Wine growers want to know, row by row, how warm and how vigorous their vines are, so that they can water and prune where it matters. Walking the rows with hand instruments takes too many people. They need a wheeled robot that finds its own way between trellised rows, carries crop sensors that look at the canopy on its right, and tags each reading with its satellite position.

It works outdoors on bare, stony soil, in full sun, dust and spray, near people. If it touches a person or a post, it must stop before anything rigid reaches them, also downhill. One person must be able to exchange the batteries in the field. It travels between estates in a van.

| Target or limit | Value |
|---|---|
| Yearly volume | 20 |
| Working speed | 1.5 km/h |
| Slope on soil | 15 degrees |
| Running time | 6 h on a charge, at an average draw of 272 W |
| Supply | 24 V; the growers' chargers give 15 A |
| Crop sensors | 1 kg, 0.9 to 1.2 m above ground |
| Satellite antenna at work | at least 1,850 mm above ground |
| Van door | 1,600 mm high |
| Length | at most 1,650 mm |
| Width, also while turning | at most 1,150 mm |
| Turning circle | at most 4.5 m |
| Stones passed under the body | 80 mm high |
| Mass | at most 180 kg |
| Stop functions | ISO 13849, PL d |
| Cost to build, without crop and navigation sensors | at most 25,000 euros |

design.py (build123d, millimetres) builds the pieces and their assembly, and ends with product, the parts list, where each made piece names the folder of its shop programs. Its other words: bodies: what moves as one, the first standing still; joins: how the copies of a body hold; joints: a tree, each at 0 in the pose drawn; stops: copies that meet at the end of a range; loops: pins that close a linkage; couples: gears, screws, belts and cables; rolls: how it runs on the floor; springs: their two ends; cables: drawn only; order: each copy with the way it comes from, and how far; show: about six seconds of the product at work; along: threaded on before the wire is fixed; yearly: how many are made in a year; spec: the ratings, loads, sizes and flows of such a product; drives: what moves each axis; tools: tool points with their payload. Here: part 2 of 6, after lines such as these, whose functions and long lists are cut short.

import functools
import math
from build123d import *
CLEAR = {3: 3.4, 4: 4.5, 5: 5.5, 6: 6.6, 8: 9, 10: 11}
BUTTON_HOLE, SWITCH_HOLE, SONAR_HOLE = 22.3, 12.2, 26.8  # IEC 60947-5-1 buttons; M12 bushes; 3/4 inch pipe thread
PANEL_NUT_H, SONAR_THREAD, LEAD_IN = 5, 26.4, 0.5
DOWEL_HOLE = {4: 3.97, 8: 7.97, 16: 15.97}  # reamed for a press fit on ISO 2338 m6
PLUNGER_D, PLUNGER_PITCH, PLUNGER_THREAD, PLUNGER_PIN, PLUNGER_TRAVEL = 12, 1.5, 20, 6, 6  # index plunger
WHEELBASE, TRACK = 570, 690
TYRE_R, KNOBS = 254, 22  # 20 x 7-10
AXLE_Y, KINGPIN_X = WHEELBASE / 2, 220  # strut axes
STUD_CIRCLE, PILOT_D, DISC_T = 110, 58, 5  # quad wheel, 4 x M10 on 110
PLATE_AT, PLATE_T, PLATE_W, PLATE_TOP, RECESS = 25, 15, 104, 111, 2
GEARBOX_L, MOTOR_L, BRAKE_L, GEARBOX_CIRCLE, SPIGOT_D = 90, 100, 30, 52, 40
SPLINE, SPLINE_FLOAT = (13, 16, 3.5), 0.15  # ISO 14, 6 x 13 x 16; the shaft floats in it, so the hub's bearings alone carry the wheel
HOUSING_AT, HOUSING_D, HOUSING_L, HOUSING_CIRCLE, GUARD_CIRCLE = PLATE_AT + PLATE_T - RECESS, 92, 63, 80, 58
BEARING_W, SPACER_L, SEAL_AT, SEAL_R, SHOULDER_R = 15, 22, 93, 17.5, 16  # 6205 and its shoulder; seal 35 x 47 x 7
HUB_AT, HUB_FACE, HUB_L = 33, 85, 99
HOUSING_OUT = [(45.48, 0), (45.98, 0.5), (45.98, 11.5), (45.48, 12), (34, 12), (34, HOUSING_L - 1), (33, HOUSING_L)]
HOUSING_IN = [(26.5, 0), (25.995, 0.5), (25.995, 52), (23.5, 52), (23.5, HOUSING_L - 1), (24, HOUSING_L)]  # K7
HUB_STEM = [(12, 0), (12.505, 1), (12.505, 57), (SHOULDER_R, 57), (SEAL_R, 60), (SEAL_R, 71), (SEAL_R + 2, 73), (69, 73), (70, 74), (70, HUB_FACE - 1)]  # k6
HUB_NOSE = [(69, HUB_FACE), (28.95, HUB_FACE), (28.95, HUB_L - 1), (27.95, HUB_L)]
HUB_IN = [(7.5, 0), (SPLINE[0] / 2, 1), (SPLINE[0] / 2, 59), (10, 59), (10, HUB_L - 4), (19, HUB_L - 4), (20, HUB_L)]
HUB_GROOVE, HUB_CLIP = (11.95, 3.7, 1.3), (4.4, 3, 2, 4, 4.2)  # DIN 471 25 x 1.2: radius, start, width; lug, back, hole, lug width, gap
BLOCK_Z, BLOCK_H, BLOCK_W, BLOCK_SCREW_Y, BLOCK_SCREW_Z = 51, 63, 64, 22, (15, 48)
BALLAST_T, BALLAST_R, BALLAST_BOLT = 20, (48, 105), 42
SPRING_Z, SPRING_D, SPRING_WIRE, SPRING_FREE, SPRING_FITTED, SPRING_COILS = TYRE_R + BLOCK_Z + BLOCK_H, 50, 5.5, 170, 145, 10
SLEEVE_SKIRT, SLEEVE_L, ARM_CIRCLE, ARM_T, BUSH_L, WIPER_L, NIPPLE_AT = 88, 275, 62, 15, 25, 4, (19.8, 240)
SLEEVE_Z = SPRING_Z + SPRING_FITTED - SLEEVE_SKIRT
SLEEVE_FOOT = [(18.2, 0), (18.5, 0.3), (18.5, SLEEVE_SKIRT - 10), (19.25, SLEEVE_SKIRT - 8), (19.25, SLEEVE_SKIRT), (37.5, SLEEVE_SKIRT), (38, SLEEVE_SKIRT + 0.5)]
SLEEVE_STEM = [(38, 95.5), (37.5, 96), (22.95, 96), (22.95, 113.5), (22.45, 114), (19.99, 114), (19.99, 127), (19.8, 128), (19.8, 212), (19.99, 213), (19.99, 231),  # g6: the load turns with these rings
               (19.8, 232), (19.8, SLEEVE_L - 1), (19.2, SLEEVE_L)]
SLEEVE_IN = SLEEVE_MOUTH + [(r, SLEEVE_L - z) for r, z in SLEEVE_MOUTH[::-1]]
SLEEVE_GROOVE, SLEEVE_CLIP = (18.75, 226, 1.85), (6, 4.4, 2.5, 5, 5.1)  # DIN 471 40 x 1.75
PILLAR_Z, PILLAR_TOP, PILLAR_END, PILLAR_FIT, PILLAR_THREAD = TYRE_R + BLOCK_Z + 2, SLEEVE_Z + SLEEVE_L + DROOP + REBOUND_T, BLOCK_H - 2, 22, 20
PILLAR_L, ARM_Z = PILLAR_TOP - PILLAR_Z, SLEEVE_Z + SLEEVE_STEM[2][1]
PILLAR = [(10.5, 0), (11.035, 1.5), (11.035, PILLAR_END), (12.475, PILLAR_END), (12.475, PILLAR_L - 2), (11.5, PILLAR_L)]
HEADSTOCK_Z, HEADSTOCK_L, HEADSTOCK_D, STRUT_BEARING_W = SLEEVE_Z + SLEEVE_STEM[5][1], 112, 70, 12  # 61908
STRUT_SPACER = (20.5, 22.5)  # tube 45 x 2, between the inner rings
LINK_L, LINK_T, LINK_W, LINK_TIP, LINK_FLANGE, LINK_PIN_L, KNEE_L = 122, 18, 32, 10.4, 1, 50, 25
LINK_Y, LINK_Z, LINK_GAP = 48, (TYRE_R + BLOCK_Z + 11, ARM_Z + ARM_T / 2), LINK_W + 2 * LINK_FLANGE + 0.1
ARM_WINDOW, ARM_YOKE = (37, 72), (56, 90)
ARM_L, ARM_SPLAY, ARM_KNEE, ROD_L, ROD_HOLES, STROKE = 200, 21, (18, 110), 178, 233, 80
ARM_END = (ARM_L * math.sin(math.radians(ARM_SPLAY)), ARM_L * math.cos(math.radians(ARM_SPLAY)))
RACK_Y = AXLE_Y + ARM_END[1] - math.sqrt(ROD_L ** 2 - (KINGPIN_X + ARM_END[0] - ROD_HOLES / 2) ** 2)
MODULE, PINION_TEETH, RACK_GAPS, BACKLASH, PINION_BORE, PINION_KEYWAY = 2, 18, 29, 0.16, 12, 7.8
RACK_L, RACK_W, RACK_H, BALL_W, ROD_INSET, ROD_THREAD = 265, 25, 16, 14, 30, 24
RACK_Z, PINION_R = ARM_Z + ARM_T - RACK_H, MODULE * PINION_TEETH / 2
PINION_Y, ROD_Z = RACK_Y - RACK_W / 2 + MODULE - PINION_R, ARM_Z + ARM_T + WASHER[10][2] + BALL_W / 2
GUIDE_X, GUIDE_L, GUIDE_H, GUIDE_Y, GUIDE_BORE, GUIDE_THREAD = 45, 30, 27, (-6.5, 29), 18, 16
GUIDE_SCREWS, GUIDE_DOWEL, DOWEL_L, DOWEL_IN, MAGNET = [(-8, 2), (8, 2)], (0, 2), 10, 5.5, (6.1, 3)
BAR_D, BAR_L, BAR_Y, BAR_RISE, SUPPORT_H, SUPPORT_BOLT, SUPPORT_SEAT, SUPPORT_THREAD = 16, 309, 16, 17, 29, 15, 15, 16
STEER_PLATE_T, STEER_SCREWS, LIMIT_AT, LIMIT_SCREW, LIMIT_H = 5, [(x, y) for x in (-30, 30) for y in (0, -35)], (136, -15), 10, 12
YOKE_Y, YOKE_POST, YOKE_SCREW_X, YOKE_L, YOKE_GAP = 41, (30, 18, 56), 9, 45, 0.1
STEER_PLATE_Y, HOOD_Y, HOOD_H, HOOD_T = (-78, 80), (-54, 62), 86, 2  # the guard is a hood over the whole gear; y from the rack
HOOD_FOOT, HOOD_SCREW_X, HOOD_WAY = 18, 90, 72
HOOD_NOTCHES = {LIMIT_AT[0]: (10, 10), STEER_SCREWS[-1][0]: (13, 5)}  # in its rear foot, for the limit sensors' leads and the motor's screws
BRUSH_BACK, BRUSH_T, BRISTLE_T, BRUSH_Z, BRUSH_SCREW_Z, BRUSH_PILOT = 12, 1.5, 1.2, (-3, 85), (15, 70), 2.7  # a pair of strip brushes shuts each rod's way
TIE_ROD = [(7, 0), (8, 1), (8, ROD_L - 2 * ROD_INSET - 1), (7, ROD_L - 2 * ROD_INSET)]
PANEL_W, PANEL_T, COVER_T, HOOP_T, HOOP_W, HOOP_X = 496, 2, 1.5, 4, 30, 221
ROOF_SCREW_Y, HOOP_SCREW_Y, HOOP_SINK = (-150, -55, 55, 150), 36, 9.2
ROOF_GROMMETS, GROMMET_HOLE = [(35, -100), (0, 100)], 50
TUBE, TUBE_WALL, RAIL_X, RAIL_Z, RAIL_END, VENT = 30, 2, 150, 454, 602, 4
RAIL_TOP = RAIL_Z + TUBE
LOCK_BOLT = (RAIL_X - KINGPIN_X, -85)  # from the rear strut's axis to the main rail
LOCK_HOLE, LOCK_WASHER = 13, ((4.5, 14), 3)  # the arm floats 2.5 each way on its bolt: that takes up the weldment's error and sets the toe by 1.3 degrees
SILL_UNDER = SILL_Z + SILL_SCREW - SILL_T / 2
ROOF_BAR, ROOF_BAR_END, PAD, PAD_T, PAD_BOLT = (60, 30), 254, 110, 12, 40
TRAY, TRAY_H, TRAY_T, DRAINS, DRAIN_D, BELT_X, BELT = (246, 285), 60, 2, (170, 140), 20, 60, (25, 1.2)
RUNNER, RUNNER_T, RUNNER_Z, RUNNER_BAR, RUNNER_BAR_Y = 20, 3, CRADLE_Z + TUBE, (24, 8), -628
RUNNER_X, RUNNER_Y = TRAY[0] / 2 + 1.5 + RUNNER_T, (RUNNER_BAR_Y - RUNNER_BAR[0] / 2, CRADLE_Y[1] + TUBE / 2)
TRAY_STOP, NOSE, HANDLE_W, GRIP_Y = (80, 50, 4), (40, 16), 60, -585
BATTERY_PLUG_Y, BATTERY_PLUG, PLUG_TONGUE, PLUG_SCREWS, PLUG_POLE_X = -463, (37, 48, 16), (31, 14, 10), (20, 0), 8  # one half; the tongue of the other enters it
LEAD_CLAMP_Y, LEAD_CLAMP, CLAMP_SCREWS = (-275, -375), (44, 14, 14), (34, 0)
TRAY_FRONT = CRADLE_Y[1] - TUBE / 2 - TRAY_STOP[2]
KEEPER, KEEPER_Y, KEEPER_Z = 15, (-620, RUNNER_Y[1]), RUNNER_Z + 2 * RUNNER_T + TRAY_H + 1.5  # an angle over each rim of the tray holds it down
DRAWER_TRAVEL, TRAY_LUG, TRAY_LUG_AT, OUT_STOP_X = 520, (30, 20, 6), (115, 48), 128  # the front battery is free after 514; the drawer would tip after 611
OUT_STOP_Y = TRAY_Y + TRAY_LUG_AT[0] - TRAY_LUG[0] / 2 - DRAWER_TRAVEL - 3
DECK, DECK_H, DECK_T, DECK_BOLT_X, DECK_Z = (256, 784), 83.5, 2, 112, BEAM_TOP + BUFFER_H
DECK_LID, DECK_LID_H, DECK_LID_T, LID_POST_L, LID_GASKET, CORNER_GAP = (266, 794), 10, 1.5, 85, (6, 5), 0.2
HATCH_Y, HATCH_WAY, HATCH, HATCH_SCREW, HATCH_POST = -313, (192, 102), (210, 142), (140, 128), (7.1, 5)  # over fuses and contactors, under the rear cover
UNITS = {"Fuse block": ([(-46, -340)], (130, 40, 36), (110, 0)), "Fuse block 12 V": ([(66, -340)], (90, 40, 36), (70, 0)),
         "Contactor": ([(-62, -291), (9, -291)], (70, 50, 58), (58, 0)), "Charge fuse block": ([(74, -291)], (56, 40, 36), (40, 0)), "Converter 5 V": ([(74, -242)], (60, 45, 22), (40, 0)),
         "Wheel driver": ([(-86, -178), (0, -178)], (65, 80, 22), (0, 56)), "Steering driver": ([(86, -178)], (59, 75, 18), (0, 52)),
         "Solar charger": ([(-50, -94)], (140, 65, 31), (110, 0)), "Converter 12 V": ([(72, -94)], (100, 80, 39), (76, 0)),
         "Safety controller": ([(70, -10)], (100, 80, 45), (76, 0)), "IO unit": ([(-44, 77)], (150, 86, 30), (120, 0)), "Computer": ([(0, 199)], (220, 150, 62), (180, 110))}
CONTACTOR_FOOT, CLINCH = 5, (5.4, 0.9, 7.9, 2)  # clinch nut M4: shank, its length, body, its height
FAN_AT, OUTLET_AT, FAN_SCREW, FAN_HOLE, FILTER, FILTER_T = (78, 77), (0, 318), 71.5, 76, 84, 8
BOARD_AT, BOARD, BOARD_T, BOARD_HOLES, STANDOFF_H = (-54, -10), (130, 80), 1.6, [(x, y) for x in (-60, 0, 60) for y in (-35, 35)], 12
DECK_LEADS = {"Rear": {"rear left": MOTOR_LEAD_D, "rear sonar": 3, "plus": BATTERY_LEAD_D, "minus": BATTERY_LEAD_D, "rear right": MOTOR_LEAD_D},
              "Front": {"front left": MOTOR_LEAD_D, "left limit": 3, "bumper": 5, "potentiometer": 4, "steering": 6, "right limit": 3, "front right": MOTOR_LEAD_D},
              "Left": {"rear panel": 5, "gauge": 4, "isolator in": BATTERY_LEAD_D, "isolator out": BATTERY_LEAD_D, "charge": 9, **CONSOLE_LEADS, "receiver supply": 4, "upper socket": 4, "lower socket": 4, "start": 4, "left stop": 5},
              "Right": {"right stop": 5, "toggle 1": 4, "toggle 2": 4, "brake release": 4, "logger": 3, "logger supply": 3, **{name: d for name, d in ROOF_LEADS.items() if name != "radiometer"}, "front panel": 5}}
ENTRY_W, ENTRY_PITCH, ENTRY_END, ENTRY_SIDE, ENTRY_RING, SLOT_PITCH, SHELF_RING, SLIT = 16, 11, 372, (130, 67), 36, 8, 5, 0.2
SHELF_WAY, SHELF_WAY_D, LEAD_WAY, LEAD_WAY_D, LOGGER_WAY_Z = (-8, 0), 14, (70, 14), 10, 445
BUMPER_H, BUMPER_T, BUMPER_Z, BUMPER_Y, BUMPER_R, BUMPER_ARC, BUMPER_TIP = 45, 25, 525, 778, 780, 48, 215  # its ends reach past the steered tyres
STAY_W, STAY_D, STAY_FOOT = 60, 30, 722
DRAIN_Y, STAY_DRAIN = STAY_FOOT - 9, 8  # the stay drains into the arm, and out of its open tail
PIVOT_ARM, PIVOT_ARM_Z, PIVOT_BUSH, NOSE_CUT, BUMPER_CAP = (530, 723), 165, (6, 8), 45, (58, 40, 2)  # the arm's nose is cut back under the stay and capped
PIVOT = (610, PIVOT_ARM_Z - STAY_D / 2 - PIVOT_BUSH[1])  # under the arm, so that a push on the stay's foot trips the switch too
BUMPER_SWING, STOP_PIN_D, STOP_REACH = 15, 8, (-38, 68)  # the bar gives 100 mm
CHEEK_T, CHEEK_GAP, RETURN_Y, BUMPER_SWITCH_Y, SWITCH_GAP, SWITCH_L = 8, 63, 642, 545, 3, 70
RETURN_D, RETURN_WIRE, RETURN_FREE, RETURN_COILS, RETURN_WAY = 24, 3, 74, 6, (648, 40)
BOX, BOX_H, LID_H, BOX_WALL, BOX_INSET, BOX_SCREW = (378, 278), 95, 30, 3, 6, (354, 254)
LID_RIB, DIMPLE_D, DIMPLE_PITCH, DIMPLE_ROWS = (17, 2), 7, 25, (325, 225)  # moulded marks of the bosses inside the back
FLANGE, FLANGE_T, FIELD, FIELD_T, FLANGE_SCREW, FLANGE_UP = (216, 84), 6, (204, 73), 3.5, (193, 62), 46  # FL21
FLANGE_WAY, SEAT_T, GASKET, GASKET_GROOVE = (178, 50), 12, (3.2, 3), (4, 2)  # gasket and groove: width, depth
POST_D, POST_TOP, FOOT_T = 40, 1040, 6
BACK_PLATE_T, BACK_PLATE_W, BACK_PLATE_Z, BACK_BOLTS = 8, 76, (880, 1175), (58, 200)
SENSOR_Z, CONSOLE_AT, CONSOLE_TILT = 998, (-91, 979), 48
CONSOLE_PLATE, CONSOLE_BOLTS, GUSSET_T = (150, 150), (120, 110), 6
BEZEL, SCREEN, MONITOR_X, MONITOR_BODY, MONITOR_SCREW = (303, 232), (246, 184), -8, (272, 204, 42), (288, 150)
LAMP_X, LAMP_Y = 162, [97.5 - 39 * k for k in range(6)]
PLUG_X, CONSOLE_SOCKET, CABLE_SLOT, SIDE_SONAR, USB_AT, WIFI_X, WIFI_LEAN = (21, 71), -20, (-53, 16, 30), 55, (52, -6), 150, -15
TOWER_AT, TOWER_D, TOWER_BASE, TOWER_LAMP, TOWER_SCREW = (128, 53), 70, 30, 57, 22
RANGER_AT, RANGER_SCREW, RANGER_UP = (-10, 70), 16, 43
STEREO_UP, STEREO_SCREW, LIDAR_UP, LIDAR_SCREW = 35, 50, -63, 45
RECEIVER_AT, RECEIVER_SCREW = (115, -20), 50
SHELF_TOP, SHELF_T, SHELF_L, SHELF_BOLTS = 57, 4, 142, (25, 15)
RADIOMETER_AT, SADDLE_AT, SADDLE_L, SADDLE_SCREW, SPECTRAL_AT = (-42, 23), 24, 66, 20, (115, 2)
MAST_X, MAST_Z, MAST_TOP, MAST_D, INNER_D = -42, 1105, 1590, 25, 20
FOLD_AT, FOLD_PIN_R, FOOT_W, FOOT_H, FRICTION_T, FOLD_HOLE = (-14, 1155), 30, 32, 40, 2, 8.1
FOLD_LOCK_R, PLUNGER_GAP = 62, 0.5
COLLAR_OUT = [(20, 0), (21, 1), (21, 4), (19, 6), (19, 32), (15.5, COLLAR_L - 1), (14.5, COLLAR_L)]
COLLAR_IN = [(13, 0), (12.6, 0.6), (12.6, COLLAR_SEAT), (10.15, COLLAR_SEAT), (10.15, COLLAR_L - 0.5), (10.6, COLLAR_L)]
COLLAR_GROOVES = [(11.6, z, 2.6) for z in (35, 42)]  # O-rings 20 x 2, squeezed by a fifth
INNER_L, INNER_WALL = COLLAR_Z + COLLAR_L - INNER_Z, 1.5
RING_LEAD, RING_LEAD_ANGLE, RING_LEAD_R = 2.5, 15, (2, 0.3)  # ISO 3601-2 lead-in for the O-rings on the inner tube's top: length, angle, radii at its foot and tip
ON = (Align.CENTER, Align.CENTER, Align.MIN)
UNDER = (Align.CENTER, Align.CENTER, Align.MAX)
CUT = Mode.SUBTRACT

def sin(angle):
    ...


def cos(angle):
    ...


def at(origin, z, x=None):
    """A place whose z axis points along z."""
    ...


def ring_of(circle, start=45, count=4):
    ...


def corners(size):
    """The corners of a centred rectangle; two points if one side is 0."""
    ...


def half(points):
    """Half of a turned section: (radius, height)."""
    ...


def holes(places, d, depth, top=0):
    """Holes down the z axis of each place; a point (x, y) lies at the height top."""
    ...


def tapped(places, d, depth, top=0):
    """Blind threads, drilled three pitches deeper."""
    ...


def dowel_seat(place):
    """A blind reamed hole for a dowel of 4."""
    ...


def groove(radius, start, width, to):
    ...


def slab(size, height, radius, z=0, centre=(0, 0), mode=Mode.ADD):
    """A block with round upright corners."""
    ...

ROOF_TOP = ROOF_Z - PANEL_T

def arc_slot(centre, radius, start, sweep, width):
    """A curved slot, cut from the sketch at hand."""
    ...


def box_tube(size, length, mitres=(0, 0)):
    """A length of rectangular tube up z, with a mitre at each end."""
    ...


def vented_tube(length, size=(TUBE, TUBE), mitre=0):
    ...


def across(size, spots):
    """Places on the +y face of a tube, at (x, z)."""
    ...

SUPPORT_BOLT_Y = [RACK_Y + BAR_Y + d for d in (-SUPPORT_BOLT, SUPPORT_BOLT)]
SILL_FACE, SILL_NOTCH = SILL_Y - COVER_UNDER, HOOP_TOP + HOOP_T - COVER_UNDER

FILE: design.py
def make_head_pad():
    with BuildPart() as pad:
        slab((PAD, PAD), PAD_T, 10)
        holes(corners((2 * PAD_BOLT,) * 2), 8, PAD_T, PAD_T)
    return pad.part


def make_hoop_pad():
    t = PAD_T - SILL_NOTCH
    with BuildPart() as pad:
        slab((HOOP_W, 2 * HOOP_SCREW_Y + 14), t, 3)
        holes(corners((0, 2 * HOOP_SCREW_Y)), 4, t, t)
    return pad.part


# ---- Battery drawer and electronics box
def folded_tray(size, height, t):
    """A sheet folded up on four sides, with a relief at each corner."""
    with BuildPart() as tray:
        for plane, span, width in ((Plane.YZ, *size[::-1]), (Plane.XZ, *size)):
            with BuildSketch(plane):
                RectangleRounded(span, 2 * height, 2 * t, align=(Align.CENTER, Align.MIN))
                with Locations((0, t)):
                    RectangleRounded(span - 2 * t, 2 * height, t, align=(Align.CENTER, Align.MIN), mode=CUT)
                split(bisect_by=Plane.XZ.offset(-height))
            extrude(amount=width / 2 - 3 * t, both=True)
    return tray.part


def make_battery_tray():
    with BuildPart() as tray:
        add(folded_tray(TRAY, TRAY_H, TRAY_T))
        holes(corners(DRAINS), DRAIN_D, TRAY_T, TRAY_T)
    return tray.part


def make_tray_lug():
    """Welded to the tray's side; it meets the out-stop."""
    with BuildPart() as lug:
        slab(TRAY_LUG[:2], TRAY_LUG[2], 2)
    return lug.part


BATTERY_PLUG_SCREWS = [(x, BATTERY_PLUG_Y) for x, _ in corners(PLUG_SCREWS)]
LEAD_CLAMP_SCREWS = [(x, y) for y in LEAD_CLAMP_Y for x, _ in corners(CLAMP_SCREWS)]


def make_tray_handle():
    """Welded under the tray: its nose enters the stop, and a wing screw locks its tail."""
    with BuildPart() as handle:
        with BuildSketch():
            with Locations((0, TRAY_FRONT - 2)):
                Rectangle(HANDLE_W, TRAY_FRONT - 2 - RUNNER_Y[0], align=(Align.CENTER, Align.MAX))
                Rectangle(NOSE[0], NOSE[1] + 2, align=(Align.CENTER, Align.MIN))
            chamfer(vertices().group_by(Axis.Y)[-1], 8)
            with Locations((0, GRIP_Y)):
                RectangleRounded(140, 62, 20)
                SlotOverall(105, 30, mode=CUT)
        extrude(amount=RUNNER_T)
        holes([(0, RUNNER_BAR_Y)], CLEAR[6], RUNNER_T, RUNNER_T)
        with Locations(*[at((x, y, 0), (0, 0, -1)) for x, y in BATTERY_PLUG_SCREWS + LEAD_CLAMP_SCREWS]):
            CounterSinkHole(CLEAR[4] / 2, HOOP_SINK / 2, RUNNER_T + 1, 90)
    return handle.part


def angle_bar(side, length):
    with BuildPart() as bar:
        with BuildSketch():
            Rectangle(side, RUNNER_T, align=Align.MIN)
            Rectangle(RUNNER_T, side, align=Align.MIN)
        extrude(amount=length)
    return bar.part


def make_runner():
    return angle_bar(RUNNER, RUNNER_Y[1] - RUNNER_Y[0])


def make_tray_keeper():
    """Tapped for the out-stop from both ends, so that it serves on either side."""
    with BuildPart() as keeper:
        add(angle_bar(KEEPER, KEEPER_Y[1] - KEEPER_Y[0]))
        holes([at((RAIL_X - TUBE / 2 - OUT_STOP_X, 0, abs(OUT_STOP_Y - y)), (0, -1, 0)) for y in KEEPER_Y], 6, RUNNER_T)
    return keeper.part


def make_runner_bar():
    with BuildPart() as bar:
        Box(2 * RAIL_X - TUBE, *RUNNER_BAR, align=ON)
        holes([(0, 0)], 6, RUNNER_BAR[1], RUNNER_BAR[1])
    return bar.part


def make_tray_stop():
    with BuildPart() as stop:
        slab(TRAY_STOP[:2], TRAY_STOP[2], 5)
        slab((NOSE[0] + 2, RUNNER_T + 1), TRAY_STOP[2], 1, mode=CUT)
    return stop.part


unit_screws = lambda name: [(x + dx, y + dy) for x, y in UNITS[name][0] for dx, dy in corners(UNITS[name][2])]
UNIT_SCREWS, CONTACTOR_SCREWS = [p for name in UNITS if name != "Contactor" for p in unit_screws(name)], unit_screws("Contactor")
FAN_SCREWS = [(cx + x, cy + y) for cx, cy in (FAN_AT, OUTLET_AT) for x, y in corners((FAN_SCREW, FAN_SCREW))]
BOARD_SCREWS = [(BOARD_AT[0] + x, BOARD_AT[1] + y) for x, y in BOARD_HOLES]
DECK_BOLTS = corners((2 * DECK_BOLT_X, WHEELBASE))
DECK_HOLES = {CLEAR[4]: UNIT_SCREWS + FAN_SCREWS, 4.2: BOARD_SCREWS, CLINCH[0]: CONTACTOR_SCREWS, CLEAR[6]: DECK_BOLTS, FAN_HOLE: [FAN_AT, OUTLET_AT]}
ENTRY_SEATS = {**{name: at((0, e * ENTRY_END, 0), (0, 0, -1)) for name, e in (("Rear", -1), ("Front", 1))},
               **{name: at((s * DECK[0] / 2, s * ENTRY_SIDE[0], ENTRY_SIDE[1]), (s, 0, 0), (0, 1, 0)) for name, s in (("Left", -1), ("Right", 1))}}
ENTRY_L = {name: ENTRY_PITCH * (len(leads) - 1) + ENTRY_W for name, leads in DECK_LEADS.items()}


def make_deck():
    """The box's tub. Its walls meet at the corners, which are sealed with silicone."""
    with BuildPart() as deck:
        add(folded_tray(DECK, DECK_H, DECK_T))
        for turn, span, width in ((0, *DECK[::-1]), (90, *DECK)):
            with PolarLocations(span / 2 - DECK_T / 2, 2, 90 - turn), Locations((0, 0, 3 * DECK_T)):
                Box(DECK_T, width - 2 * (DECK_T + CORNER_GAP), DECK_H - 3 * DECK_T, align=ON)
        for d, spots in DECK_HOLES.items():
            holes(spots, d, DECK_T, DECK_T)
        for name, seat in ENTRY_SEATS.items():
            with BuildSketch(Plane(seat)):
                SlotOverall(ENTRY_L[name], ENTRY_W)
            extrude(amount=-DECK_T, mode=CUT)
    return deck.part


LID_HOLES = {CLEAR[6]: DECK_BOLTS, HATCH_POST[0]: [(x, y - HATCH_Y) for x, y in corners(HATCH_SCREW)]}


def make_deck_lid():
    """Built upside down."""
    with BuildPart() as lid:
        add(folded_tray(DECK_LID, DECK_LID_H, DECK_LID_T))
        slab(HATCH_WAY, DECK_LID_T, 5, centre=(0, -HATCH_Y), mode=CUT)
        for d, spots in LID_HOLES.items():
            holes(spots, d, DECK_LID_T, DECK_LID_T)
    return lid.part


def make_fuse_hatch():
    with BuildPart() as hatch:
        slab(HATCH, DECK_LID_T, 8)
        holes(corners(HATCH_SCREW), CLEAR[4], DECK_LID_T, DECK_LID_T)
    return hatch.part


def make_relay_board():
    with BuildPart() as board:
        Box(*BOARD, BOARD_T, align=ON)
        holes(BOARD_HOLES, 3.2, BOARD_T, BOARD_T)
    return board.part


# ---- Wheel drive: z runs outward along the axle, x points up
PLATE_BLOCK_SCREWS = [(BLOCK_Z + z, y) for z in BLOCK_SCREW_Z for y in (-BLOCK_SCREW_Y, BLOCK_SCREW_Y)]
BALLAST_BOLTS = [(-BALLAST_BOLT, y) for y in (-BALLAST_BOLT, BALLAST_BOLT)]
GEARBOX_SEAT, BLOCK_SEAT = 7.5, 8.5  # plate left under the screw heads


def make_bearing_plate():
    with BuildPart() as plate:
        slab((PLATE_TOP + PLATE_W / 2, PLATE_W), PLATE_T, 8, centre=((PLATE_TOP - PLATE_W / 2) / 2, 0))
        holes([(0, 0)], HOUSING_D, RECESS, PLATE_T)
        chamfer(plate.faces().sort_by(Axis.Z)[-1].inner_wires()[0].edges(), LEAD_IN)
        for spots, d in (([(0, 0)], SPIGOT_D), (ring_of(GEARBOX_CIRCLE, 0), CLEAR[5]), (ring_of(HOUSING_CIRCLE) + PLATE_BLOCK_SCREWS, CLEAR[6]), (BALLAST_BOLTS, 8)):
            holes(spots, d, PLATE_T, PLATE_T)
        holes(ring_of(GEARBOX_CIRCLE, 0), 9.5, PLATE_T - GEARBOX_SEAT, PLATE_T)
        holes(PLATE_BLOCK_SCREWS, 11, PLATE_T - BLOCK_SEAT, PLATE_T)
    return plate.part


def make_bearing_housing():
    with BuildPart() as housing:
        revolve(half(HOUSING_OUT + HOUSING_IN[::-1]), Axis.Z)
        holes(ring_of(HOUSING_CIRCLE), 6, 12, 12)
        tapped(ring_of(GUARD_CIRCLE, 0, 3), 4, 10, HOUSING_L)
    return housing.part


def spline(minor, major, width):
    with BuildSketch() as section:
        Circle(minor / 2)
        with PolarLocations(0, 3, angular_range=180):
            Rectangle(major, width)
    return section.sketch


def make_hub():
    with BuildPart() as hub:
        revolve(half(HUB_STEM + HUB_NOSE + HUB_IN[::-1]), Axis.Z)
        revolve(groove(*HUB_GROOVE, 13), Axis.Z, mode=CUT)
        extrude(spline(*SPLINE), HUB_IN[2][1], mode=CUT)
        holes(ring_of(STUD_CIRCLE), 10, 12, HUB_FACE)
    return hub.part


INNER_SPACER, OUTER_SPACER = (12.55, 16), (22.5, 25.95)


def sleeve(radii, length):
    with BuildPart() as ring:
        revolve(groove(radii[0], 0, length, radii[1]), Axis.Z)
    return ring.part


def make_inner_spacer():
    return sleeve(INNER_SPACER, SPACER_L)


def make_outer_spacer():
    return sleeve(OUTER_SPACER, SPACER_L)


def make_dust_guard():
    with BuildPart() as guard:
        revolve(half([(18.5, 0), (72, 0), (73.5, 1.5), (73.5, 14), (71.5, 14), (71.5, 2), (18.5, 2)]), Axis.Z)
        holes(ring_of(GUARD_CIRCLE, 0, 3), CLEAR[4], 2, 2)
    return guard.part


def make_ballast():
    with BuildPart() as weight:
        with BuildSketch():
            Circle(BALLAST_R[1])
            Circle(BALLAST_R[0] - 0.5, mode=CUT)
            split(bisect_by=Plane.YZ, keep=Keep.BOTTOM)
            fillet(vertices().filter_by_position(Axis.X, -1, 1), 5)
        extrude(amount=BALLAST_T)
        holes(BALLAST_BOLTS, CLEAR[8], BALLAST_T, BALLAST_T)
    return weight.part


# ---- Strut
def make_pillar_block():
    """Tapped on both sides, so that its ears point forward on the left and on the right."""
    with BuildPart() as block:
        with BuildSketch():
            with Locations((0, -BLOCK_W / 2)):
                RectangleRounded(2 * PLATE_AT, BLOCK_W / 2 + LINK_Y + 10, 3, align=(Align.CENTER, Align.MIN))
            with Locations((0, BLOCK_W / 2)):
                RectangleRounded(LINK_GAP, BLOCK_W, 8.5, align=(Align.CENTER, Align.MIN), mode=CUT)
        extrude(amount=BLOCK_H)
        with Locations((0, 0, BLOCK_H)):
            CounterSinkHole(PILLAR_FIT / 2, PILLAR_FIT / 2 + LEAD_IN, BLOCK_H, 90)
        holes([at((PLATE_AT, LINK_Y, LINK_Z[0] - TYRE_R - BLOCK_Z), (1, 0, 0))], DOWEL_HOLE[8], 2 * PLATE_AT)
        tapped([at((s * PLATE_AT, y, z), (s, 0, 0)) for s in (-1, 1) for z in BLOCK_SCREW_Z for y in (-BLOCK_SCREW_Y, BLOCK_SCREW_Y)], 6, 14)
    return block.part


def make_pillar():
    with BuildPart() as pillar:
        revolve(half([(0, 0), *PILLAR, (0, PILLAR_L)]), Axis.Z)
        tapped([(0, 0)], 10, PILLAR_THREAD, PILLAR_L)
    return pillar.part


NIPPLE_SEAT = at((NIPPLE_AT[0], 0, NIPPLE_AT[1]), (1, 0, 0))


def make_strut_sleeve():
    with BuildPart() as tube:
        revolve(half(SLEEVE_FOOT + SLEEVE_STEM + SLEEVE_IN[::-1]), Axis.Z)
        revolve(groove(*SLEEVE_GROOVE, 21), Axis.Z, mode=CUT)
        holes(ring_of(ARM_CIRCLE), CLEAR[6], 8, ARM_Z - SLEEVE_Z)
        holes([NIPPLE_SEAT], 6, NIPPLE_AT[0])
    return tube.part


def make_strut_spacer():
    return sleeve(STRUT_SPACER, HEADSTOCK_L - 2 * STRUT_BEARING_W)


def link_plan():
    """A broad root that takes the twist, and a tip that laps the other link's."""
    near, far, root = -LINK_T / 2, LINK_L + LINK_T / 2, LINK_W / 2
    with BuildSketch(Plane.XZ) as plan:
        Polygon((near, -root), (14, -root), (LINK_L - 25, LINK_FLANGE), (far, LINK_FLANGE), (far, LINK_FLANGE + LINK_TIP), (LINK_L - 25, LINK_FLANGE + LINK_TIP), (14, root), (near, root), align=None)
        fillet(vertices().filter_by_position(Axis.X, 1, LINK_L), 20)
    return plan.sketch


def make_torque_link():
    """Built from the middle of its root; z is the hinges' axis."""
    with BuildPart() as link:
        with BuildSketch():
            with Locations((LINK_L / 2, 0)):
                SlotCenterToCenter(LINK_L, LINK_T)
        extrude(amount=LINK_W / 2, both=True)
        extrude(link_plan(), LINK_T, both=True, mode=Mode.INTERSECT)
        holes([(0, 0), (LINK_L, 0)], 10, LINK_W, LINK_W / 2)
    return link.part


def make_road_spring():
    return sleeve((SPRING_D / 2 - SPRING_WIRE, SPRING_D / 2), SPRING_FITTED)


def strut_arm(path, tip, eye):
    """A lever that is screwed to the sleeve's flange; the upper torque link hinges in its window."""
    with BuildPart() as arm:
        with BuildSketch():
            Circle(ARM_CIRCLE / 2 + 7.5)
            RectangleRounded(*ARM_YOKE, 12, align=(Align.CENTER, Align.MIN))
            for a, b in zip(path, path[1:]):
                SlotCenterPoint((Vector(a) + Vector(b)) / 2, b, 2 * tip)
        extrude(amount=ARM_T)
        slab((LINK_GAP, ARM_WINDOW[1] - ARM_WINDOW[0]), ARM_T, 3.5, centre=(0, sum(ARM_WINDOW) / 2), mode=CUT)
        holes([at((ARM_YOKE[0] / 2, LINK_Y, ARM_T / 2), (1, 0, 0))], DOWEL_HOLE[8], ARM_YOKE[0])
        for spots, d in (([(0, 0)], 46.4), (ring_of(ARM_CIRCLE), 6), (path[-1:], eye)):
            holes(spots, d, ARM_T, ARM_T)
    return arm.part


def make_steering_arm():
    return strut_arm([(0, ARM_WINDOW[1]), ARM_KNEE, ARM_END], 15, 10)  # cranked round the tyre


def make_lock_arm():
    return strut_arm([(0, 0), LOCK_BOLT], 14, LOCK_HOLE)


LOCK_SPACER, LOCK_SPACER_L = (4.25, 12.5), ARM_Z - RAIL_TOP


def make_lock_spacer():
    return sleeve(LOCK_SPACER, LOCK_SPACER_L)


# ---- Steering
RACK_SCREWS = [(s * GUIDE_X + x, y) for s in (-1, 1) for x, y in GUIDE_SCREWS]
LIMIT_SCREWS = [(s * LIMIT_AT[0] + d, LIMIT_AT[1]) for s in (-1, 1) for d in (-LIMIT_SCREW, LIMIT_SCREW)]
STEER_PLATE_Z, YOKE_SCREWS = RAIL_TOP + STEER_PLATE_T, corners((2 * YOKE_SCREW_X, 0))
RACK_DOWELS, MAGNET_UP = [(s * GUIDE_X + GUIDE_DOWEL[0], GUIDE_DOWEL[1]) for s in (1, -1)], 5

def make_rack():
    pitch_line, slope = MODULE - RACK_W / 2, math.tan(math.radians(20))
    half_gap = lambda y: (math.pi * MODULE / 2 + BACKLASH) / 2 + (pitch_line - y) * slope
    with BuildPart() as rack:
        Box(RACK_L, RACK_W, RACK_H, align=ON)
        with BuildSketch():
            with GridLocations(math.pi * MODULE, 0, RACK_GAPS, 1):
                root, tip = pitch_line + 1.25 * MODULE, -RACK_W / 2 - 0.2
                Polygon((-half_gap(tip), tip), (half_gap(tip), tip), (half_gap(root), root), (-half_gap(root), root), align=None)
        extrude(amount=RACK_H, mode=CUT)
        holes(corners((ROD_HOLES, 0)), 10, RACK_H, RACK_H)
        holes(RACK_SCREWS, CLEAR[5], RACK_H, RACK_H)
        holes(RACK_DOWELS, 4.02, RACK_H, RACK_H)
    return rack.part


def make_pinion():
    base, root, tip = PINION_R * cos(20), PINION_R - 1.25 * MODULE, PINION_R + MODULE
    involute = lambda r: math.degrees(math.tan(math.acos(base / r)) - math.acos(base / r))
    flank_angle = lambda r: 90 / PINION_TEETH - math.degrees(BACKLASH / 2 / PINION_R) + involute(PINION_R) - involute(max(r, base))
    polar = lambda r, a: (r * cos(a), r * sin(a))
    with BuildPart() as pinion:
        with BuildSketch():
            with BuildLine():
                for k in range(PINION_TEETH):
                    a, b = k * 360 / PINION_TEETH, (k + 1) * 360 / PINION_TEETH
                    for s in (-1, 1):
                        Line(polar(root, a + s * flank_angle(root)), polar(base, a + s * flank_angle(base)))
                        ThreePointArc(*[polar(r, a + s * flank_angle(r)) for r in (base, PINION_R + 0.3, tip)])
                    ThreePointArc(*[polar(tip, a + s * flank_angle(tip)) for s in (-1, 0, 1)])
                    ThreePointArc(polar(root, a + flank_angle(root)), polar(root, (a + b) / 2), polar(root, b - flank_angle(root)))
            make_face()
            Circle(PINION_BORE / 2, mode=CUT)
            Rectangle(PINION_KEYWAY, 4, align=(Align.MIN, Align.CENTER), mode=CUT)  # DIN 6885
        extrude(amount=RACK_H)
    return pinion.part


def make_rack_guide():
    bar_z = BAR_RISE - (RACK_Z - GUIDE_H - STEER_PLATE_Z)
    with BuildPart() as guide:
        slab((GUIDE_L, GUIDE_Y[1] - GUIDE_Y[0]), GUIDE_H, 2, centre=(0, sum(GUIDE_Y) / 2))
        holes([at((GUIDE_L / 2, BAR_Y, bar_z), (1, 0, 0))], GUIDE_BORE, GUIDE_L)
        tapped(GUIDE_SCREWS, 5, GUIDE_THREAD, GUIDE_H)
        dowel_seat(Pos(*GUIDE_DOWEL, GUIDE_H))
        holes([at((0, GUIDE_Y[0], MAGNET_UP), (0, -1, 0))], *MAGNET)
    return guide.part


def make_yoke_post():
    """Its brass screw backs the rack behind the mesh, so that the rack can't roll on its bar."""
    with BuildPart() as post:
        slab(YOKE_POST[:2], YOKE_POST[2], 2)
        holes([at((0, YOKE_POST[1] / 2, RACK_Z + RACK_H / 2 - STEER_PLATE_Z), (0, 1, 0))], 10, YOKE_POST[1])
        tapped([at((x, y, 0), (0, 0, -1)) for x, y in YOKE_SCREWS], 6, 14)
    return post.part


HOOD_X = RAIL_X + TUBE / 2
HOOD_SCREWS = [(x, y) for x in (-HOOD_SCREW_X, HOOD_SCREW_X) for y in (HOOD_Y[0] - HOOD_FOOT / 2, HOOD_Y[1] + HOOD_FOOT / 2)]
HOOD_WAY_Y = (HOOD_X + BRUSH_T / 2 - ROD_HOLES / 2) * (AXLE_Y + ARM_END[1] - RACK_Y) / (KINGPIN_X + ARM_END[0] - ROD_HOLES / 2)  # where the rod passes, with the wheels straight
BRUSH_SCREWS = [at((s * HOOD_X, HOOD_WAY_Y + e * (HOOD_WAY + BRUSH_BACK) / 2, z), (s, 0, 0)) for s in (1, -1) for e in (1, -1) for z in BRUSH_SCREW_Z]


def make_pinion_guard():
    """Built under the middle of the rack. It shuts in pinion, rack, slide bar and yoke, with the steering plate as its floor."""
    t = HOOD_T
    (rear, front), end, top = (HOOD_Y[0] + t / 2, HOOD_Y[1] - t / 2), HOOD_X - t / 2, HOOD_H - t / 2
    with BuildPart() as guard:
        with BuildSketch(Plane.YZ):
            with BuildLine():
                FilletPolyline((HOOD_Y[0] - HOOD_FOOT, t / 2), (rear, t / 2), (rear, top), (front, top), (front, t / 2), (HOOD_Y[1] + HOOD_FOOT, t / 2), radius=1.5 * t)
            trace(line_width=t)
        extrude(amount=HOOD_X - 3 * t, both=True)
        for wall, edge in ((rear, HOOD_WAY_Y - HOOD_WAY / 2), (front, HOOD_WAY_Y + HOOD_WAY / 2)):  # flanges for the brushes
            with BuildSketch(Plane.XY.offset(3 * t)):
                with BuildLine():
                    FilletPolyline((end, edge), (end, wall), (-end, wall), (-end, edge), radius=1.5 * t)
                trace(line_width=t)
            extrude(amount=HOOD_H - 6 * t, dir=(0, 0, 1))
        with Locations((0, sum(HOOD_Y) / 2, top)):
            Box(2 * HOOD_X, front - rear - 5 * t, t)
        for x, (width, height) in HOOD_NOTCHES.items():
            with Locations((x, HOOD_Y[0]), (-x, HOOD_Y[0])):
                Box(width, 2 * HOOD_FOOT, height, align=ON, mode=CUT)
        holes(HOOD_SCREWS, CLEAR[4], t, t)
        holes(BRUSH_SCREWS, BRUSH_PILOT, t)
    return guard.part


def make_bar_support():
    with BuildPart() as support:
        slab((20, 48), SUPPORT_H, 2)
        holes([at((-10, 0, BAR_RISE), (-1, 0, 0))], BAR_D + 0.1, SUPPORT_SEAT)
        tapped([at((x, y, 0), (0, 0, -1)) for x, y in corners((0, 2 * SUPPORT_BOLT))], 6, SUPPORT_THREAD)
        dowel_seat(Rot(180, 0, 0))
    return support.part


SLIDE_BAR = [(7, 0), (BAR_D / 2, 1), (BAR_D / 2, BAR_L - 1), (7, BAR_L)]


def make_slide_bar():
    with BuildPart() as bar:
        revolve(half([(0, 0), *SLIDE_BAR, (0, BAR_L)]), Axis.Z)
    return bar.part


def make_steering_plate():
    """Built under the middle of the rack."""
    dy = PINION_Y - RACK_Y
    with BuildPart() as plate:
        slab((2 * HOOD_X, STEER_PLATE_Y[1] - STEER_PLATE_Y[0]), STEER_PLATE_T, 8, centre=(0, sum(STEER_PLATE_Y) / 2))
        for spots, d in (([(0, dy)], 24), ([(x, dy + y) for x, y in STEER_SCREWS], CLEAR[6]), (LIMIT_SCREWS, 3), (HOOD_SCREWS, 4),
                         ([(x, y - RACK_Y) for x in (-RAIL_X, RAIL_X) for y in SUPPORT_BOLT_Y] + [(x, YOKE_Y) for x, _ in YOKE_SCREWS], CLEAR[6]),
                         ([(x, BAR_Y) for x in (-RAIL_X, RAIL_X)], 4.02)):
            holes(spots, d, STEER_PLATE_T, STEER_PLATE_T)
    return plate.part


def make_tie_rod():
    length = TIE_ROD[-1][1]
    with BuildPart() as rod:
        revolve(half([(0, 0), *TIE_ROD, (0, length)]), Axis.Z)
        tapped([Pos(0, 0, length), Rot(180, 0, 0)], 10, ROD_THREAD)
    return rod.part


# ---- Bumper
PIVOT_ARM_TOP = PIVOT_ARM_Z + STAY_D / 2
STAY_RISE = BUMPER_Z - BUMPER_H / 2 - PIVOT_ARM_TOP
STAY_LEAN, STAY_L = math.degrees(math.atan2(BUMPER_Y - STAY_FOOT, STAY_RISE)), math.hypot(BUMPER_Y - STAY_FOOT, STAY_RISE)
PIVOT_BUSH_L, LINER_L = CHEEK_GAP - 1, 15
RETURN_Z = PIVOT_ARM_Z - STAY_D / 2 + TUBE_WALL  # the spring stands on the arm's lower wall
STOP_PINS = [Vector(reach, PIVOT_ARM_TOP - PIVOT[1] + STOP_PIN_D / 2).rotate(Axis.Z, swing) for reach, swing in zip(STOP_REACH, (0, BUMPER_SWING))]  # the arm's top meets them


def make_bumper_bar():
    """Built from the middle of its bow."""
    end = Vector(BUMPER_R * sin(BUMPER_ARC / 2), BUMPER_R * (cos(BUMPER_ARC / 2) - 1))
    tip = end + Vector(cos(BUMPER_ARC / 2), -sin(BUMPER_ARC / 2)) * BUMPER_TIP
    with BuildPart() as bar:
        with BuildLine() as path:
            Line(tip, end)
            ThreePointArc(end, (0, 0), (-end.X, end.Y))
            Line((-end.X, end.Y), (-tip.X, tip.Y))
        with BuildSketch(Plane(tip, x_dir=(0, 0, 1), z_dir=end - tip)):
            RectangleRounded(BUMPER_H, BUMPER_T, 1.5 * TUBE_WALL)
            RectangleRounded(BUMPER_H - 2 * TUBE_WALL, BUMPER_T - 2 * TUBE_WALL, TUBE_WALL / 2, mode=CUT)
        sweep(path=path.wire())
    return bar.part


def make_bumper_stay():
    return vented_tube(STAY_L, (STAY_W, STAY_D), STAY_LEAN)


def make_bumper_arm():
    with BuildPart() as arm:
        add(box_tube((STAY_W, STAY_D), PIVOT_ARM[1] - PIVOT_ARM[0], (-NOSE_CUT, 0)))
        holes(across((STAY_W, STAY_D), [(0, PIVOT_ARM[1] - RETURN_WAY[0])]), RETURN_WAY[1], TUBE_WALL)
        holes(across((STAY_W, STAY_D), [(0, PIVOT_ARM[1] - DRAIN_Y)]), STAY_DRAIN, TUBE_WALL)
        holes([at((0, -STAY_D / 2, PIVOT_ARM[1] - RETURN_Y), (0, -1, 0))], CLEAR[8], TUBE_WALL)
    return arm.part


def make_bumper_cap():
    with BuildPart() as cap:
        slab(BUMPER_CAP[:2], BUMPER_CAP[2], 2)
    return cap.part


def make_pivot_bush():
    return sleeve(PIVOT_BUSH, PIVOT_BUSH_L)


def make_bumper_cheek():
    """Built from the pivot, x forward."""
    with BuildPart() as cheek:
        with BuildSketch():
            top = SILL_UNDER - PIVOT[1]
            Polygon((-50, top), (-50, 30), (-14, -16), (14, -16), (71, 46), (71, top), align=None)
            fillet(vertices().filter_by_position(Axis.Y, -20, top - 1), 12)
            Circle(5.1, mode=CUT)
            with Locations(*STOP_PINS):
                Circle(STOP_PIN_D / 2 + 0.05, mode=CUT)
        extrude(amount=CHEEK_T)
    return cheek.part


def make_return_spring():
    return sleeve((RETURN_D / 2 - RETURN_WIRE, RETURN_D / 2), SILL_UNDER - RETURN_Z)


# ---- Head support
POST_Z = ROOF_TOP + FOOT_T
SENSOR_BOX = at((0, POST_D / 2 + BACK_PLATE_T, SENSOR_Z), (0, 1, 0), (-1, 0, 0))
CONSOLE = Pos(0, *CONSOLE_AT) * Rot(CONSOLE_TILT, 0, 0)


def make_post_foot():
    with BuildPart() as foot:
        slab((PAD, PAD), FOOT_T, 12)
        holes(corners((2 * PAD_BOLT,) * 2), CLEAR[8], FOOT_T, FOOT_T)
    return foot.part


def make_head_post():
    return sleeve((POST_D / 2 - TUBE_WALL, POST_D / 2), POST_TOP - POST_Z)


def make_back_plate():
    """Built from the middle of the sensor box; the mast folds on its upper end."""
    low, high = (z - SENSOR_Z for z in BACK_PLATE_Z)
    pivot = (FOLD_AT[0], FOLD_AT[1] - SENSOR_Z)
    with BuildPart() as plate:
        with BuildSketch():
            with Locations((0, (low + high) / 2)):
                RectangleRounded(BACK_PLATE_W, high - low, 6)
            with Locations((pivot[0] - FOLD_LOCK_R / 2, pivot[1])):
                SlotCenterToCenter(FOLD_LOCK_R, 26)
            arc_slot(pivot, FOLD_PIN_R, -89.81, 89.62, 8.2)
        extrude(amount=BACK_PLATE_T)
        holes(corners(BACK_BOLTS), 6, BACK_PLATE_T, BACK_PLATE_T)
        holes([pivot], FOLD_HOLE, BACK_PLATE_T, BACK_PLATE_T)
        holes([(pivot[0] - FOLD_LOCK_R, pivot[1])], PLUNGER_PIN + 0.1, BACK_PLATE_T, BACK_PLATE_T)
    return plate.part


def make_console_plate():
    with BuildPart() as plate:
        slab(CONSOLE_PLATE, BACK_PLATE_T, 10)
        holes(corners(CONSOLE_BOLTS), 6, BACK_PLATE_T, BACK_PLATE_T)
    return plate.part


def make_gusset():
    """Built from the back of the post at the height of the console's middle, x forward."""
    under = [(CONSOLE * Pos(0, v, -BACK_PLATE_T)).position - Vector(0, -POST_D / 2, CONSOLE_AT[1]) for v in (50, -65)]
    with BuildPart() as gusset:
        with BuildSketch():
            Polygon((0, -100), (0, under[0].Z), *((p.Y, p.Z) for p in under), (-15, -100), align=None)
        extrude(amount=GUSSET_T)
    return gusset.part


# ---- Enclosures, built from the middle of the back; z runs to the lid
WALL_X, WALL_Y = BOX[0] / 2 - BOX_INSET, BOX[1] / 2 - BOX_INSET
PLUS_SIDE, MINUS_SIDE = at((WALL_X, 0, FLANGE_UP), (1, 0, 0), (0, 1, 0)), at((-WALL_X, 0, FLANGE_UP), (-1, 0, 0), (0, 1, 0))
LOWER_SIDE = at((0, -WALL_Y, FLANGE_UP), (0, -1, 0))
CONSOLE_SEATS, SENSOR_SEATS = [MINUS_SIDE, PLUS_SIDE, LOWER_SIDE], [PLUS_SIDE, MINUS_SIDE]
LID_TOP = BOX_H + LID_H


def on_top(x, up):
    return at((x, WALL_Y, up), (0, 1, 0))


def gasket_track(width):
    """A band round a flange's opening, inside its screws."""
    with BuildSketch() as track:
        for grow, mode in ((width, Mode.ADD), (-width, CUT)):
            RectangleRounded(FLANGE_WAY[0] + 7 + grow, FLANGE_WAY[1] + 7 + grow, 6 + grow / 2, mode=mode)
    return track.sketch


def enclosure(seats, bolts):
    with BuildPart() as base:
        slab((2 * WALL_X, 2 * WALL_Y), BOX_H, 4)
        slab((BOX[0] - 2, BOX[1] - 2), 5, 11, BOX_H - 5)
        slab((2 * (WALL_X - BOX_WALL), 2 * (WALL_Y - BOX_WALL)), BOX_H, 4, BOX_WALL, mode=CUT)
        with Locations(*corners(BOX_SCREW)):
            Cylinder(12, BOX_H, align=ON)
        with Locations(*seats):
            Box(FLANGE[0] - 4, FLANGE[1] - 4, SEAT_T, align=UNDER)
            Box(*FLANGE_WAY, SEAT_T, align=UNDER, mode=CUT)
        for seat in seats:
            extrude(seat * gasket_track(GASKET_GROOVE[0]), -GASKET_GROOVE[1], mode=CUT)
        holes([seat * Pos(*p) for seat in seats for p in corners(FLANGE_SCREW)], 5, 10)
        holes(corners(BOX_SCREW), 6, 16, BOX_H)
        holes(corners(bolts), CLEAR[6], BOX_WALL, BOX_WALL)
        holes([at((x, y, 0), (0, 0, -1)) for x, y in corners(BOX_SCREW)], 7, 12)  # for wall mounting
        with GridLocations(DIMPLE_PITCH, DIMPLE_ROWS[1], DIMPLE_ROWS[0] // DIMPLE_PITCH - 1, 2):
            Cylinder(DIMPLE_D / 2, 0.8, align=ON, mode=CUT)
        with GridLocations(DIMPLE_ROWS[0], DIMPLE_PITCH, 2, DIMPLE_ROWS[1] // DIMPLE_PITCH - 1):
            Cylinder(DIMPLE_D / 2, 0.8, align=ON, mode=CUT)
    return base.part


@functools.cache
def enclosure_lid():
    """Built from its top face."""
    with BuildPart() as lid:
        slab((BOX[0] - 8, BOX[1] - 8), LID_H, 6, -LID_H)
        fillet(lid.edges().group_by(Axis.Z)[-1], 3)
        slab((BOX[0] - 2, BOX[1] - 2), 7, 11, -LID_H)
        slab((BOX[0] - 4, BOX[1] - 4), LID_RIB[1], 11, -LID_RIB[0])
        slab((BOX[0] - 14, BOX[1] - 14), LID_H - BOX_WALL, 4, -LID_H, mode=CUT)
        with Locations(*corners(BOX_SCREW)):
            Cylinder(12, LID_H, align=UNDER)
        holes(corners(BOX_SCREW), CLEAR[6], LID_H)
        holes(corners(BOX_SCREW), 14, 6)
    return lid.part


WIFI_SEAT, BOX_GROMMET = on_top(WIFI_X, 60), at((0, -WALL_Y, 55), (0, -1, 0))
TOWER_SEAT, RANGER_SEAT, LEAD_SEAT = on_top(*TOWER_AT), on_top(*RANGER_AT), on_top(*LEAD_WAY)
MONITOR_SCREWS = [(MONITOR_X + x, y) for x, y in corners(MONITOR_SCREW)]
TOP_SCREWS = [seat * Pos(*p) for seat, step in ((TOWER_SEAT, TOWER_SCREW), (RANGER_SEAT, RANGER_SCREW)) for p in corners((2 * step, 0))]
RECEIVER_SCREWS = [(RECEIVER_AT[0], RECEIVER_AT[1] + d) for d in (-RECEIVER_SCREW, RECEIVER_SCREW)]
LID_SCREWS = [(s * x, y) for x, y in ((STEREO_SCREW, STEREO_UP), (LIDAR_SCREW, LIDAR_UP)) for s in (-1, 1)]


def make_console_box():
    with BuildPart() as box:
        add(enclosure(CONSOLE_SEATS, CONSOLE_BOLTS))
        holes([WIFI_SEAT], SWITCH_HOLE, BOX_WALL)
    return box.part


def make_console_lid():
    with BuildPart() as lid:
        add(enclosure_lid())
        slab((MONITOR_BODY[0] + 2, MONITOR_BODY[1] + 2), BOX_WALL, 3, -BOX_WALL, (MONITOR_X, 0), CUT)
        holes(MONITOR_SCREWS, CLEAR[3], BOX_WALL)
        holes([(LAMP_X, y) for y in LAMP_Y], BUTTON_HOLE, BOX_WALL)
    return lid.part


def make_sensor_box():
    with BuildPart() as box:
        add(enclosure(SENSOR_SEATS, BACK_BOLTS))
        holes(TOP_SCREWS, CLEAR[4], BOX_WALL)
        holes([TOWER_SEAT, RANGER_SEAT], 14, BOX_WALL)
        holes([BOX_GROMMET], GROMMET_HOLE, BOX_WALL)
        holes(RECEIVER_SCREWS, CLEAR[4], BOX_WALL, BOX_WALL)
        holes([LEAD_SEAT], LEAD_WAY_D, BOX_WALL)  # antenna lead
    return box.part


def make_sensor_lid():
    with BuildPart() as lid:
        add(enclosure_lid())
        holes(LID_SCREWS, CLEAR[4], BOX_WALL)
        holes([(0, STEREO_UP), (0, LIDAR_UP)], 14, BOX_WALL)
    return lid.part


SHELF_SCREWS = [(SHELF_BOLTS[0], y) for y in (-SHELF_BOLTS[1], SHELF_BOLTS[1])]
FLANGE_HOLES = {"blank": {}, "socket": {BUTTON_HOLE: [(CONSOLE_SOCKET, 0)]}, "cable": {BUTTON_HOLE: [(x, 0) for x in PLUG_X]},
                "sonar": {SONAR_HOLE: [(-SIDE_SONAR, 0)], BUTTON_HOLE: [USB_AT]}, "crop": {SONAR_HOLE: [(-SIDE_SONAR, 0)], CLEAR[5]: SHELF_SCREWS, SHELF_WAY_D: [SHELF_WAY]}}


def flange_plate(kind):
    with BuildPart() as plate:
        slab(FLANGE, FLANGE_T, 10)
        slab(FIELD, FLANGE_T, 6, FIELD_T, mode=CUT)
        holes(corners(FLANGE_SCREW), CLEAR[5], FIELD_T, FIELD_T)
        for d, spots in FLANGE_HOLES[kind].items():
            holes(spots, d, FIELD_T, FIELD_T)
        if kind == "cable":
            with BuildSketch():
                with Locations((CABLE_SLOT[0], 0)):
                    SlotOverall(CABLE_SLOT[2], CABLE_SLOT[1], rotation=90)
            extrude(amount=FIELD_T, mode=CUT)
    return plate.part


def make_blank_flange():
    return flange_plate("blank")


def make_socket_flange():
    return flange_plate("socket")


def make_cable_flange():
    return flange_plate("cable")


def make_sonar_flange():
    return flange_plate("sonar")


def make_crop_flange():
    return flange_plate("crop")


def angle_section(long, drop, t):
    """The section of a bent angle: a shelf along x with its top at z = 0, and a leg down from x = 0."""
    with BuildSketch(Plane.XZ) as section:
        Polygon((0, 0), (0, -drop), (t, -drop), (t, -t), (long, -t), (long, 0), align=None)
        fillet(vertices().sort_by_distance((0, 0))[0], 2.5 * t)
        fillet(vertices().sort_by_distance((t, -t))[0], 1.5 * t)
    return section.sketch


SADDLE_SCREWS = [(SADDLE_AT + SADDLE_L / 2 + d, RADIOMETER_AT[0]) for d in (-SADDLE_SCREW, SADDLE_SCREW)]
SPECTRAL_SCREWS = [(SPECTRAL_AT[0], SPECTRAL_AT[1] + d) for d in (-12, 12)]
VISOR_T, VISOR_UP = 1.5, 26


def make_sensor_shelf():
    with BuildPart() as shelf:
        extrude(angle_section(SHELF_L, 46, SHELF_T), 27, both=True)
        slab((SHELF_L - SADDLE_AT + 4, 50), SHELF_T, 5, -SHELF_T, ((SHELF_L + SADDLE_AT - 4) / 2, -39))
        holes([at((SHELF_T, y, SHELF_BOLTS[0] - SHELF_TOP), (1, 0, 0)) for _, y in SHELF_SCREWS], CLEAR[5], SHELF_T)
        holes(SADDLE_SCREWS + SPECTRAL_SCREWS, CLEAR[4], SHELF_T)
    return shelf.part


def make_radiometer_saddle():
    """Built from its inner end, on the shelf."""
    with BuildPart() as saddle:
        with BuildSketch(Plane.YZ):
            with Locations((0, RADIOMETER_AT[1])):
                Circle(18)
            Rectangle(30, RADIOMETER_AT[1], align=(Align.CENTER, Align.MIN))
        extrude(amount=SADDLE_L)
        holes([at((SADDLE_L, 0, RADIOMETER_AT[1]), (1, 0, 0))], 23.2, 40)
        holes([at((SADDLE_L, 0, RADIOMETER_AT[1]), (1, 0, 0))], 10, SADDLE_L)
        holes([at((x - SADDLE_AT, 0, 0), (0, 0, -1)) for x, _ in SADDLE_SCREWS], 5, 8)  # M4 inserts
    return saddle.part


def make_camera_visor():
    with BuildPart() as visor:
        extrude(angle_section(62, 46, VISOR_T), 85, both=True)
        holes([at((VISOR_T, y, -VISOR_UP), (1, 0, 0)) for y in (-STEREO_SCREW, STEREO_SCREW)], CLEAR[4], VISOR_T)
        holes([at((VISOR_T, 0, -VISOR_UP), (1, 0, 0))], 14, VISOR_T)
    return visor.part


# ---- Mast
FOLD_X, PLUNGER_SEAT = FOLD_AT[0] - MAST_X, FOOT_W / 2 + FRICTION_T - PLUNGER_GAP - PLUNGER_THREAD


def make_mast_foot():
    with BuildPart() as foot:
        with BuildSketch():
            tail, heel, toe, side = FOLD_X - FOLD_LOCK_R - 13, -MAST_D / 2 - 3.5, FOLD_X + FOLD_PIN_R + 10, FOOT_W / 2
            Polygon((toe, side), (tail, side), (tail, PLUNGER_SEAT), (heel, PLUNGER_SEAT), (heel, -side), (toe, -side), align=None)
            fillet(vertices().sort_by_distance((heel, PLUNGER_SEAT))[0], 8.5)
            fillet([v for v in vertices() if v.X in (tail, toe) or (v.X, v.Y) == (heel, -side)], 3)
        extrude(amount=FOOT_H)
        holes([at((FOLD_X - FOLD_LOCK_R, FOOT_W / 2, FOOT_H / 2), (0, 1, 0))], PLUNGER_D, FOOT_W)
        holes([(0, 0)], MAST_D + 0.1, FOOT_H, FOOT_H)
        holes([at((FOLD_X, FOOT_W / 2, FOOT_H / 2), (0, 1, 0))], FOLD_HOLE, FOOT_W)
        holes([at((FOLD_X + FOLD_PIN_R, FOOT_W / 2, FOOT_H / 2), (0, 1, 0))], DOWEL_HOLE[8], FOOT_W)
    return foot.part


def make_mast_tube():
    return sleeve((MAST_D / 2 - 1, MAST_D / 2), MAST_TOP - MAST_Z)


def inner_tube_wall():
    outside, inside = INNER_D / 2, INNER_D / 2 - INNER_WALL
    foot, tip = (outside, INNER_L - RING_LEAD), (outside - RING_LEAD * sin(RING_LEAD_ANGLE) / cos(RING_LEAD_ANGLE), INNER_L)
    with BuildSketch(Plane.XZ) as wall:
        Polygon((inside, 0), (outside, 0), foot, tip, (inside, INNER_L), align=None)
        for corner, radius in zip((foot, tip), RING_LEAD_R):
            fillet(vertices().sort_by_distance(corner)[0], radius)
    return wall.sketch


def make_inner_tube():
    with BuildPart() as tube:
        revolve(inner_tube_wall(), Axis.Z)
    return tube.part


def make_mast_collar():
    with BuildPart() as collar:
        revolve(half(COLLAR_OUT + COLLAR_IN[::-1]), Axis.Z)
        for ring in COLLAR_GROOVES:
            revolve(groove(*ring, 9), Axis.Z, mode=CUT)
    return collar.part
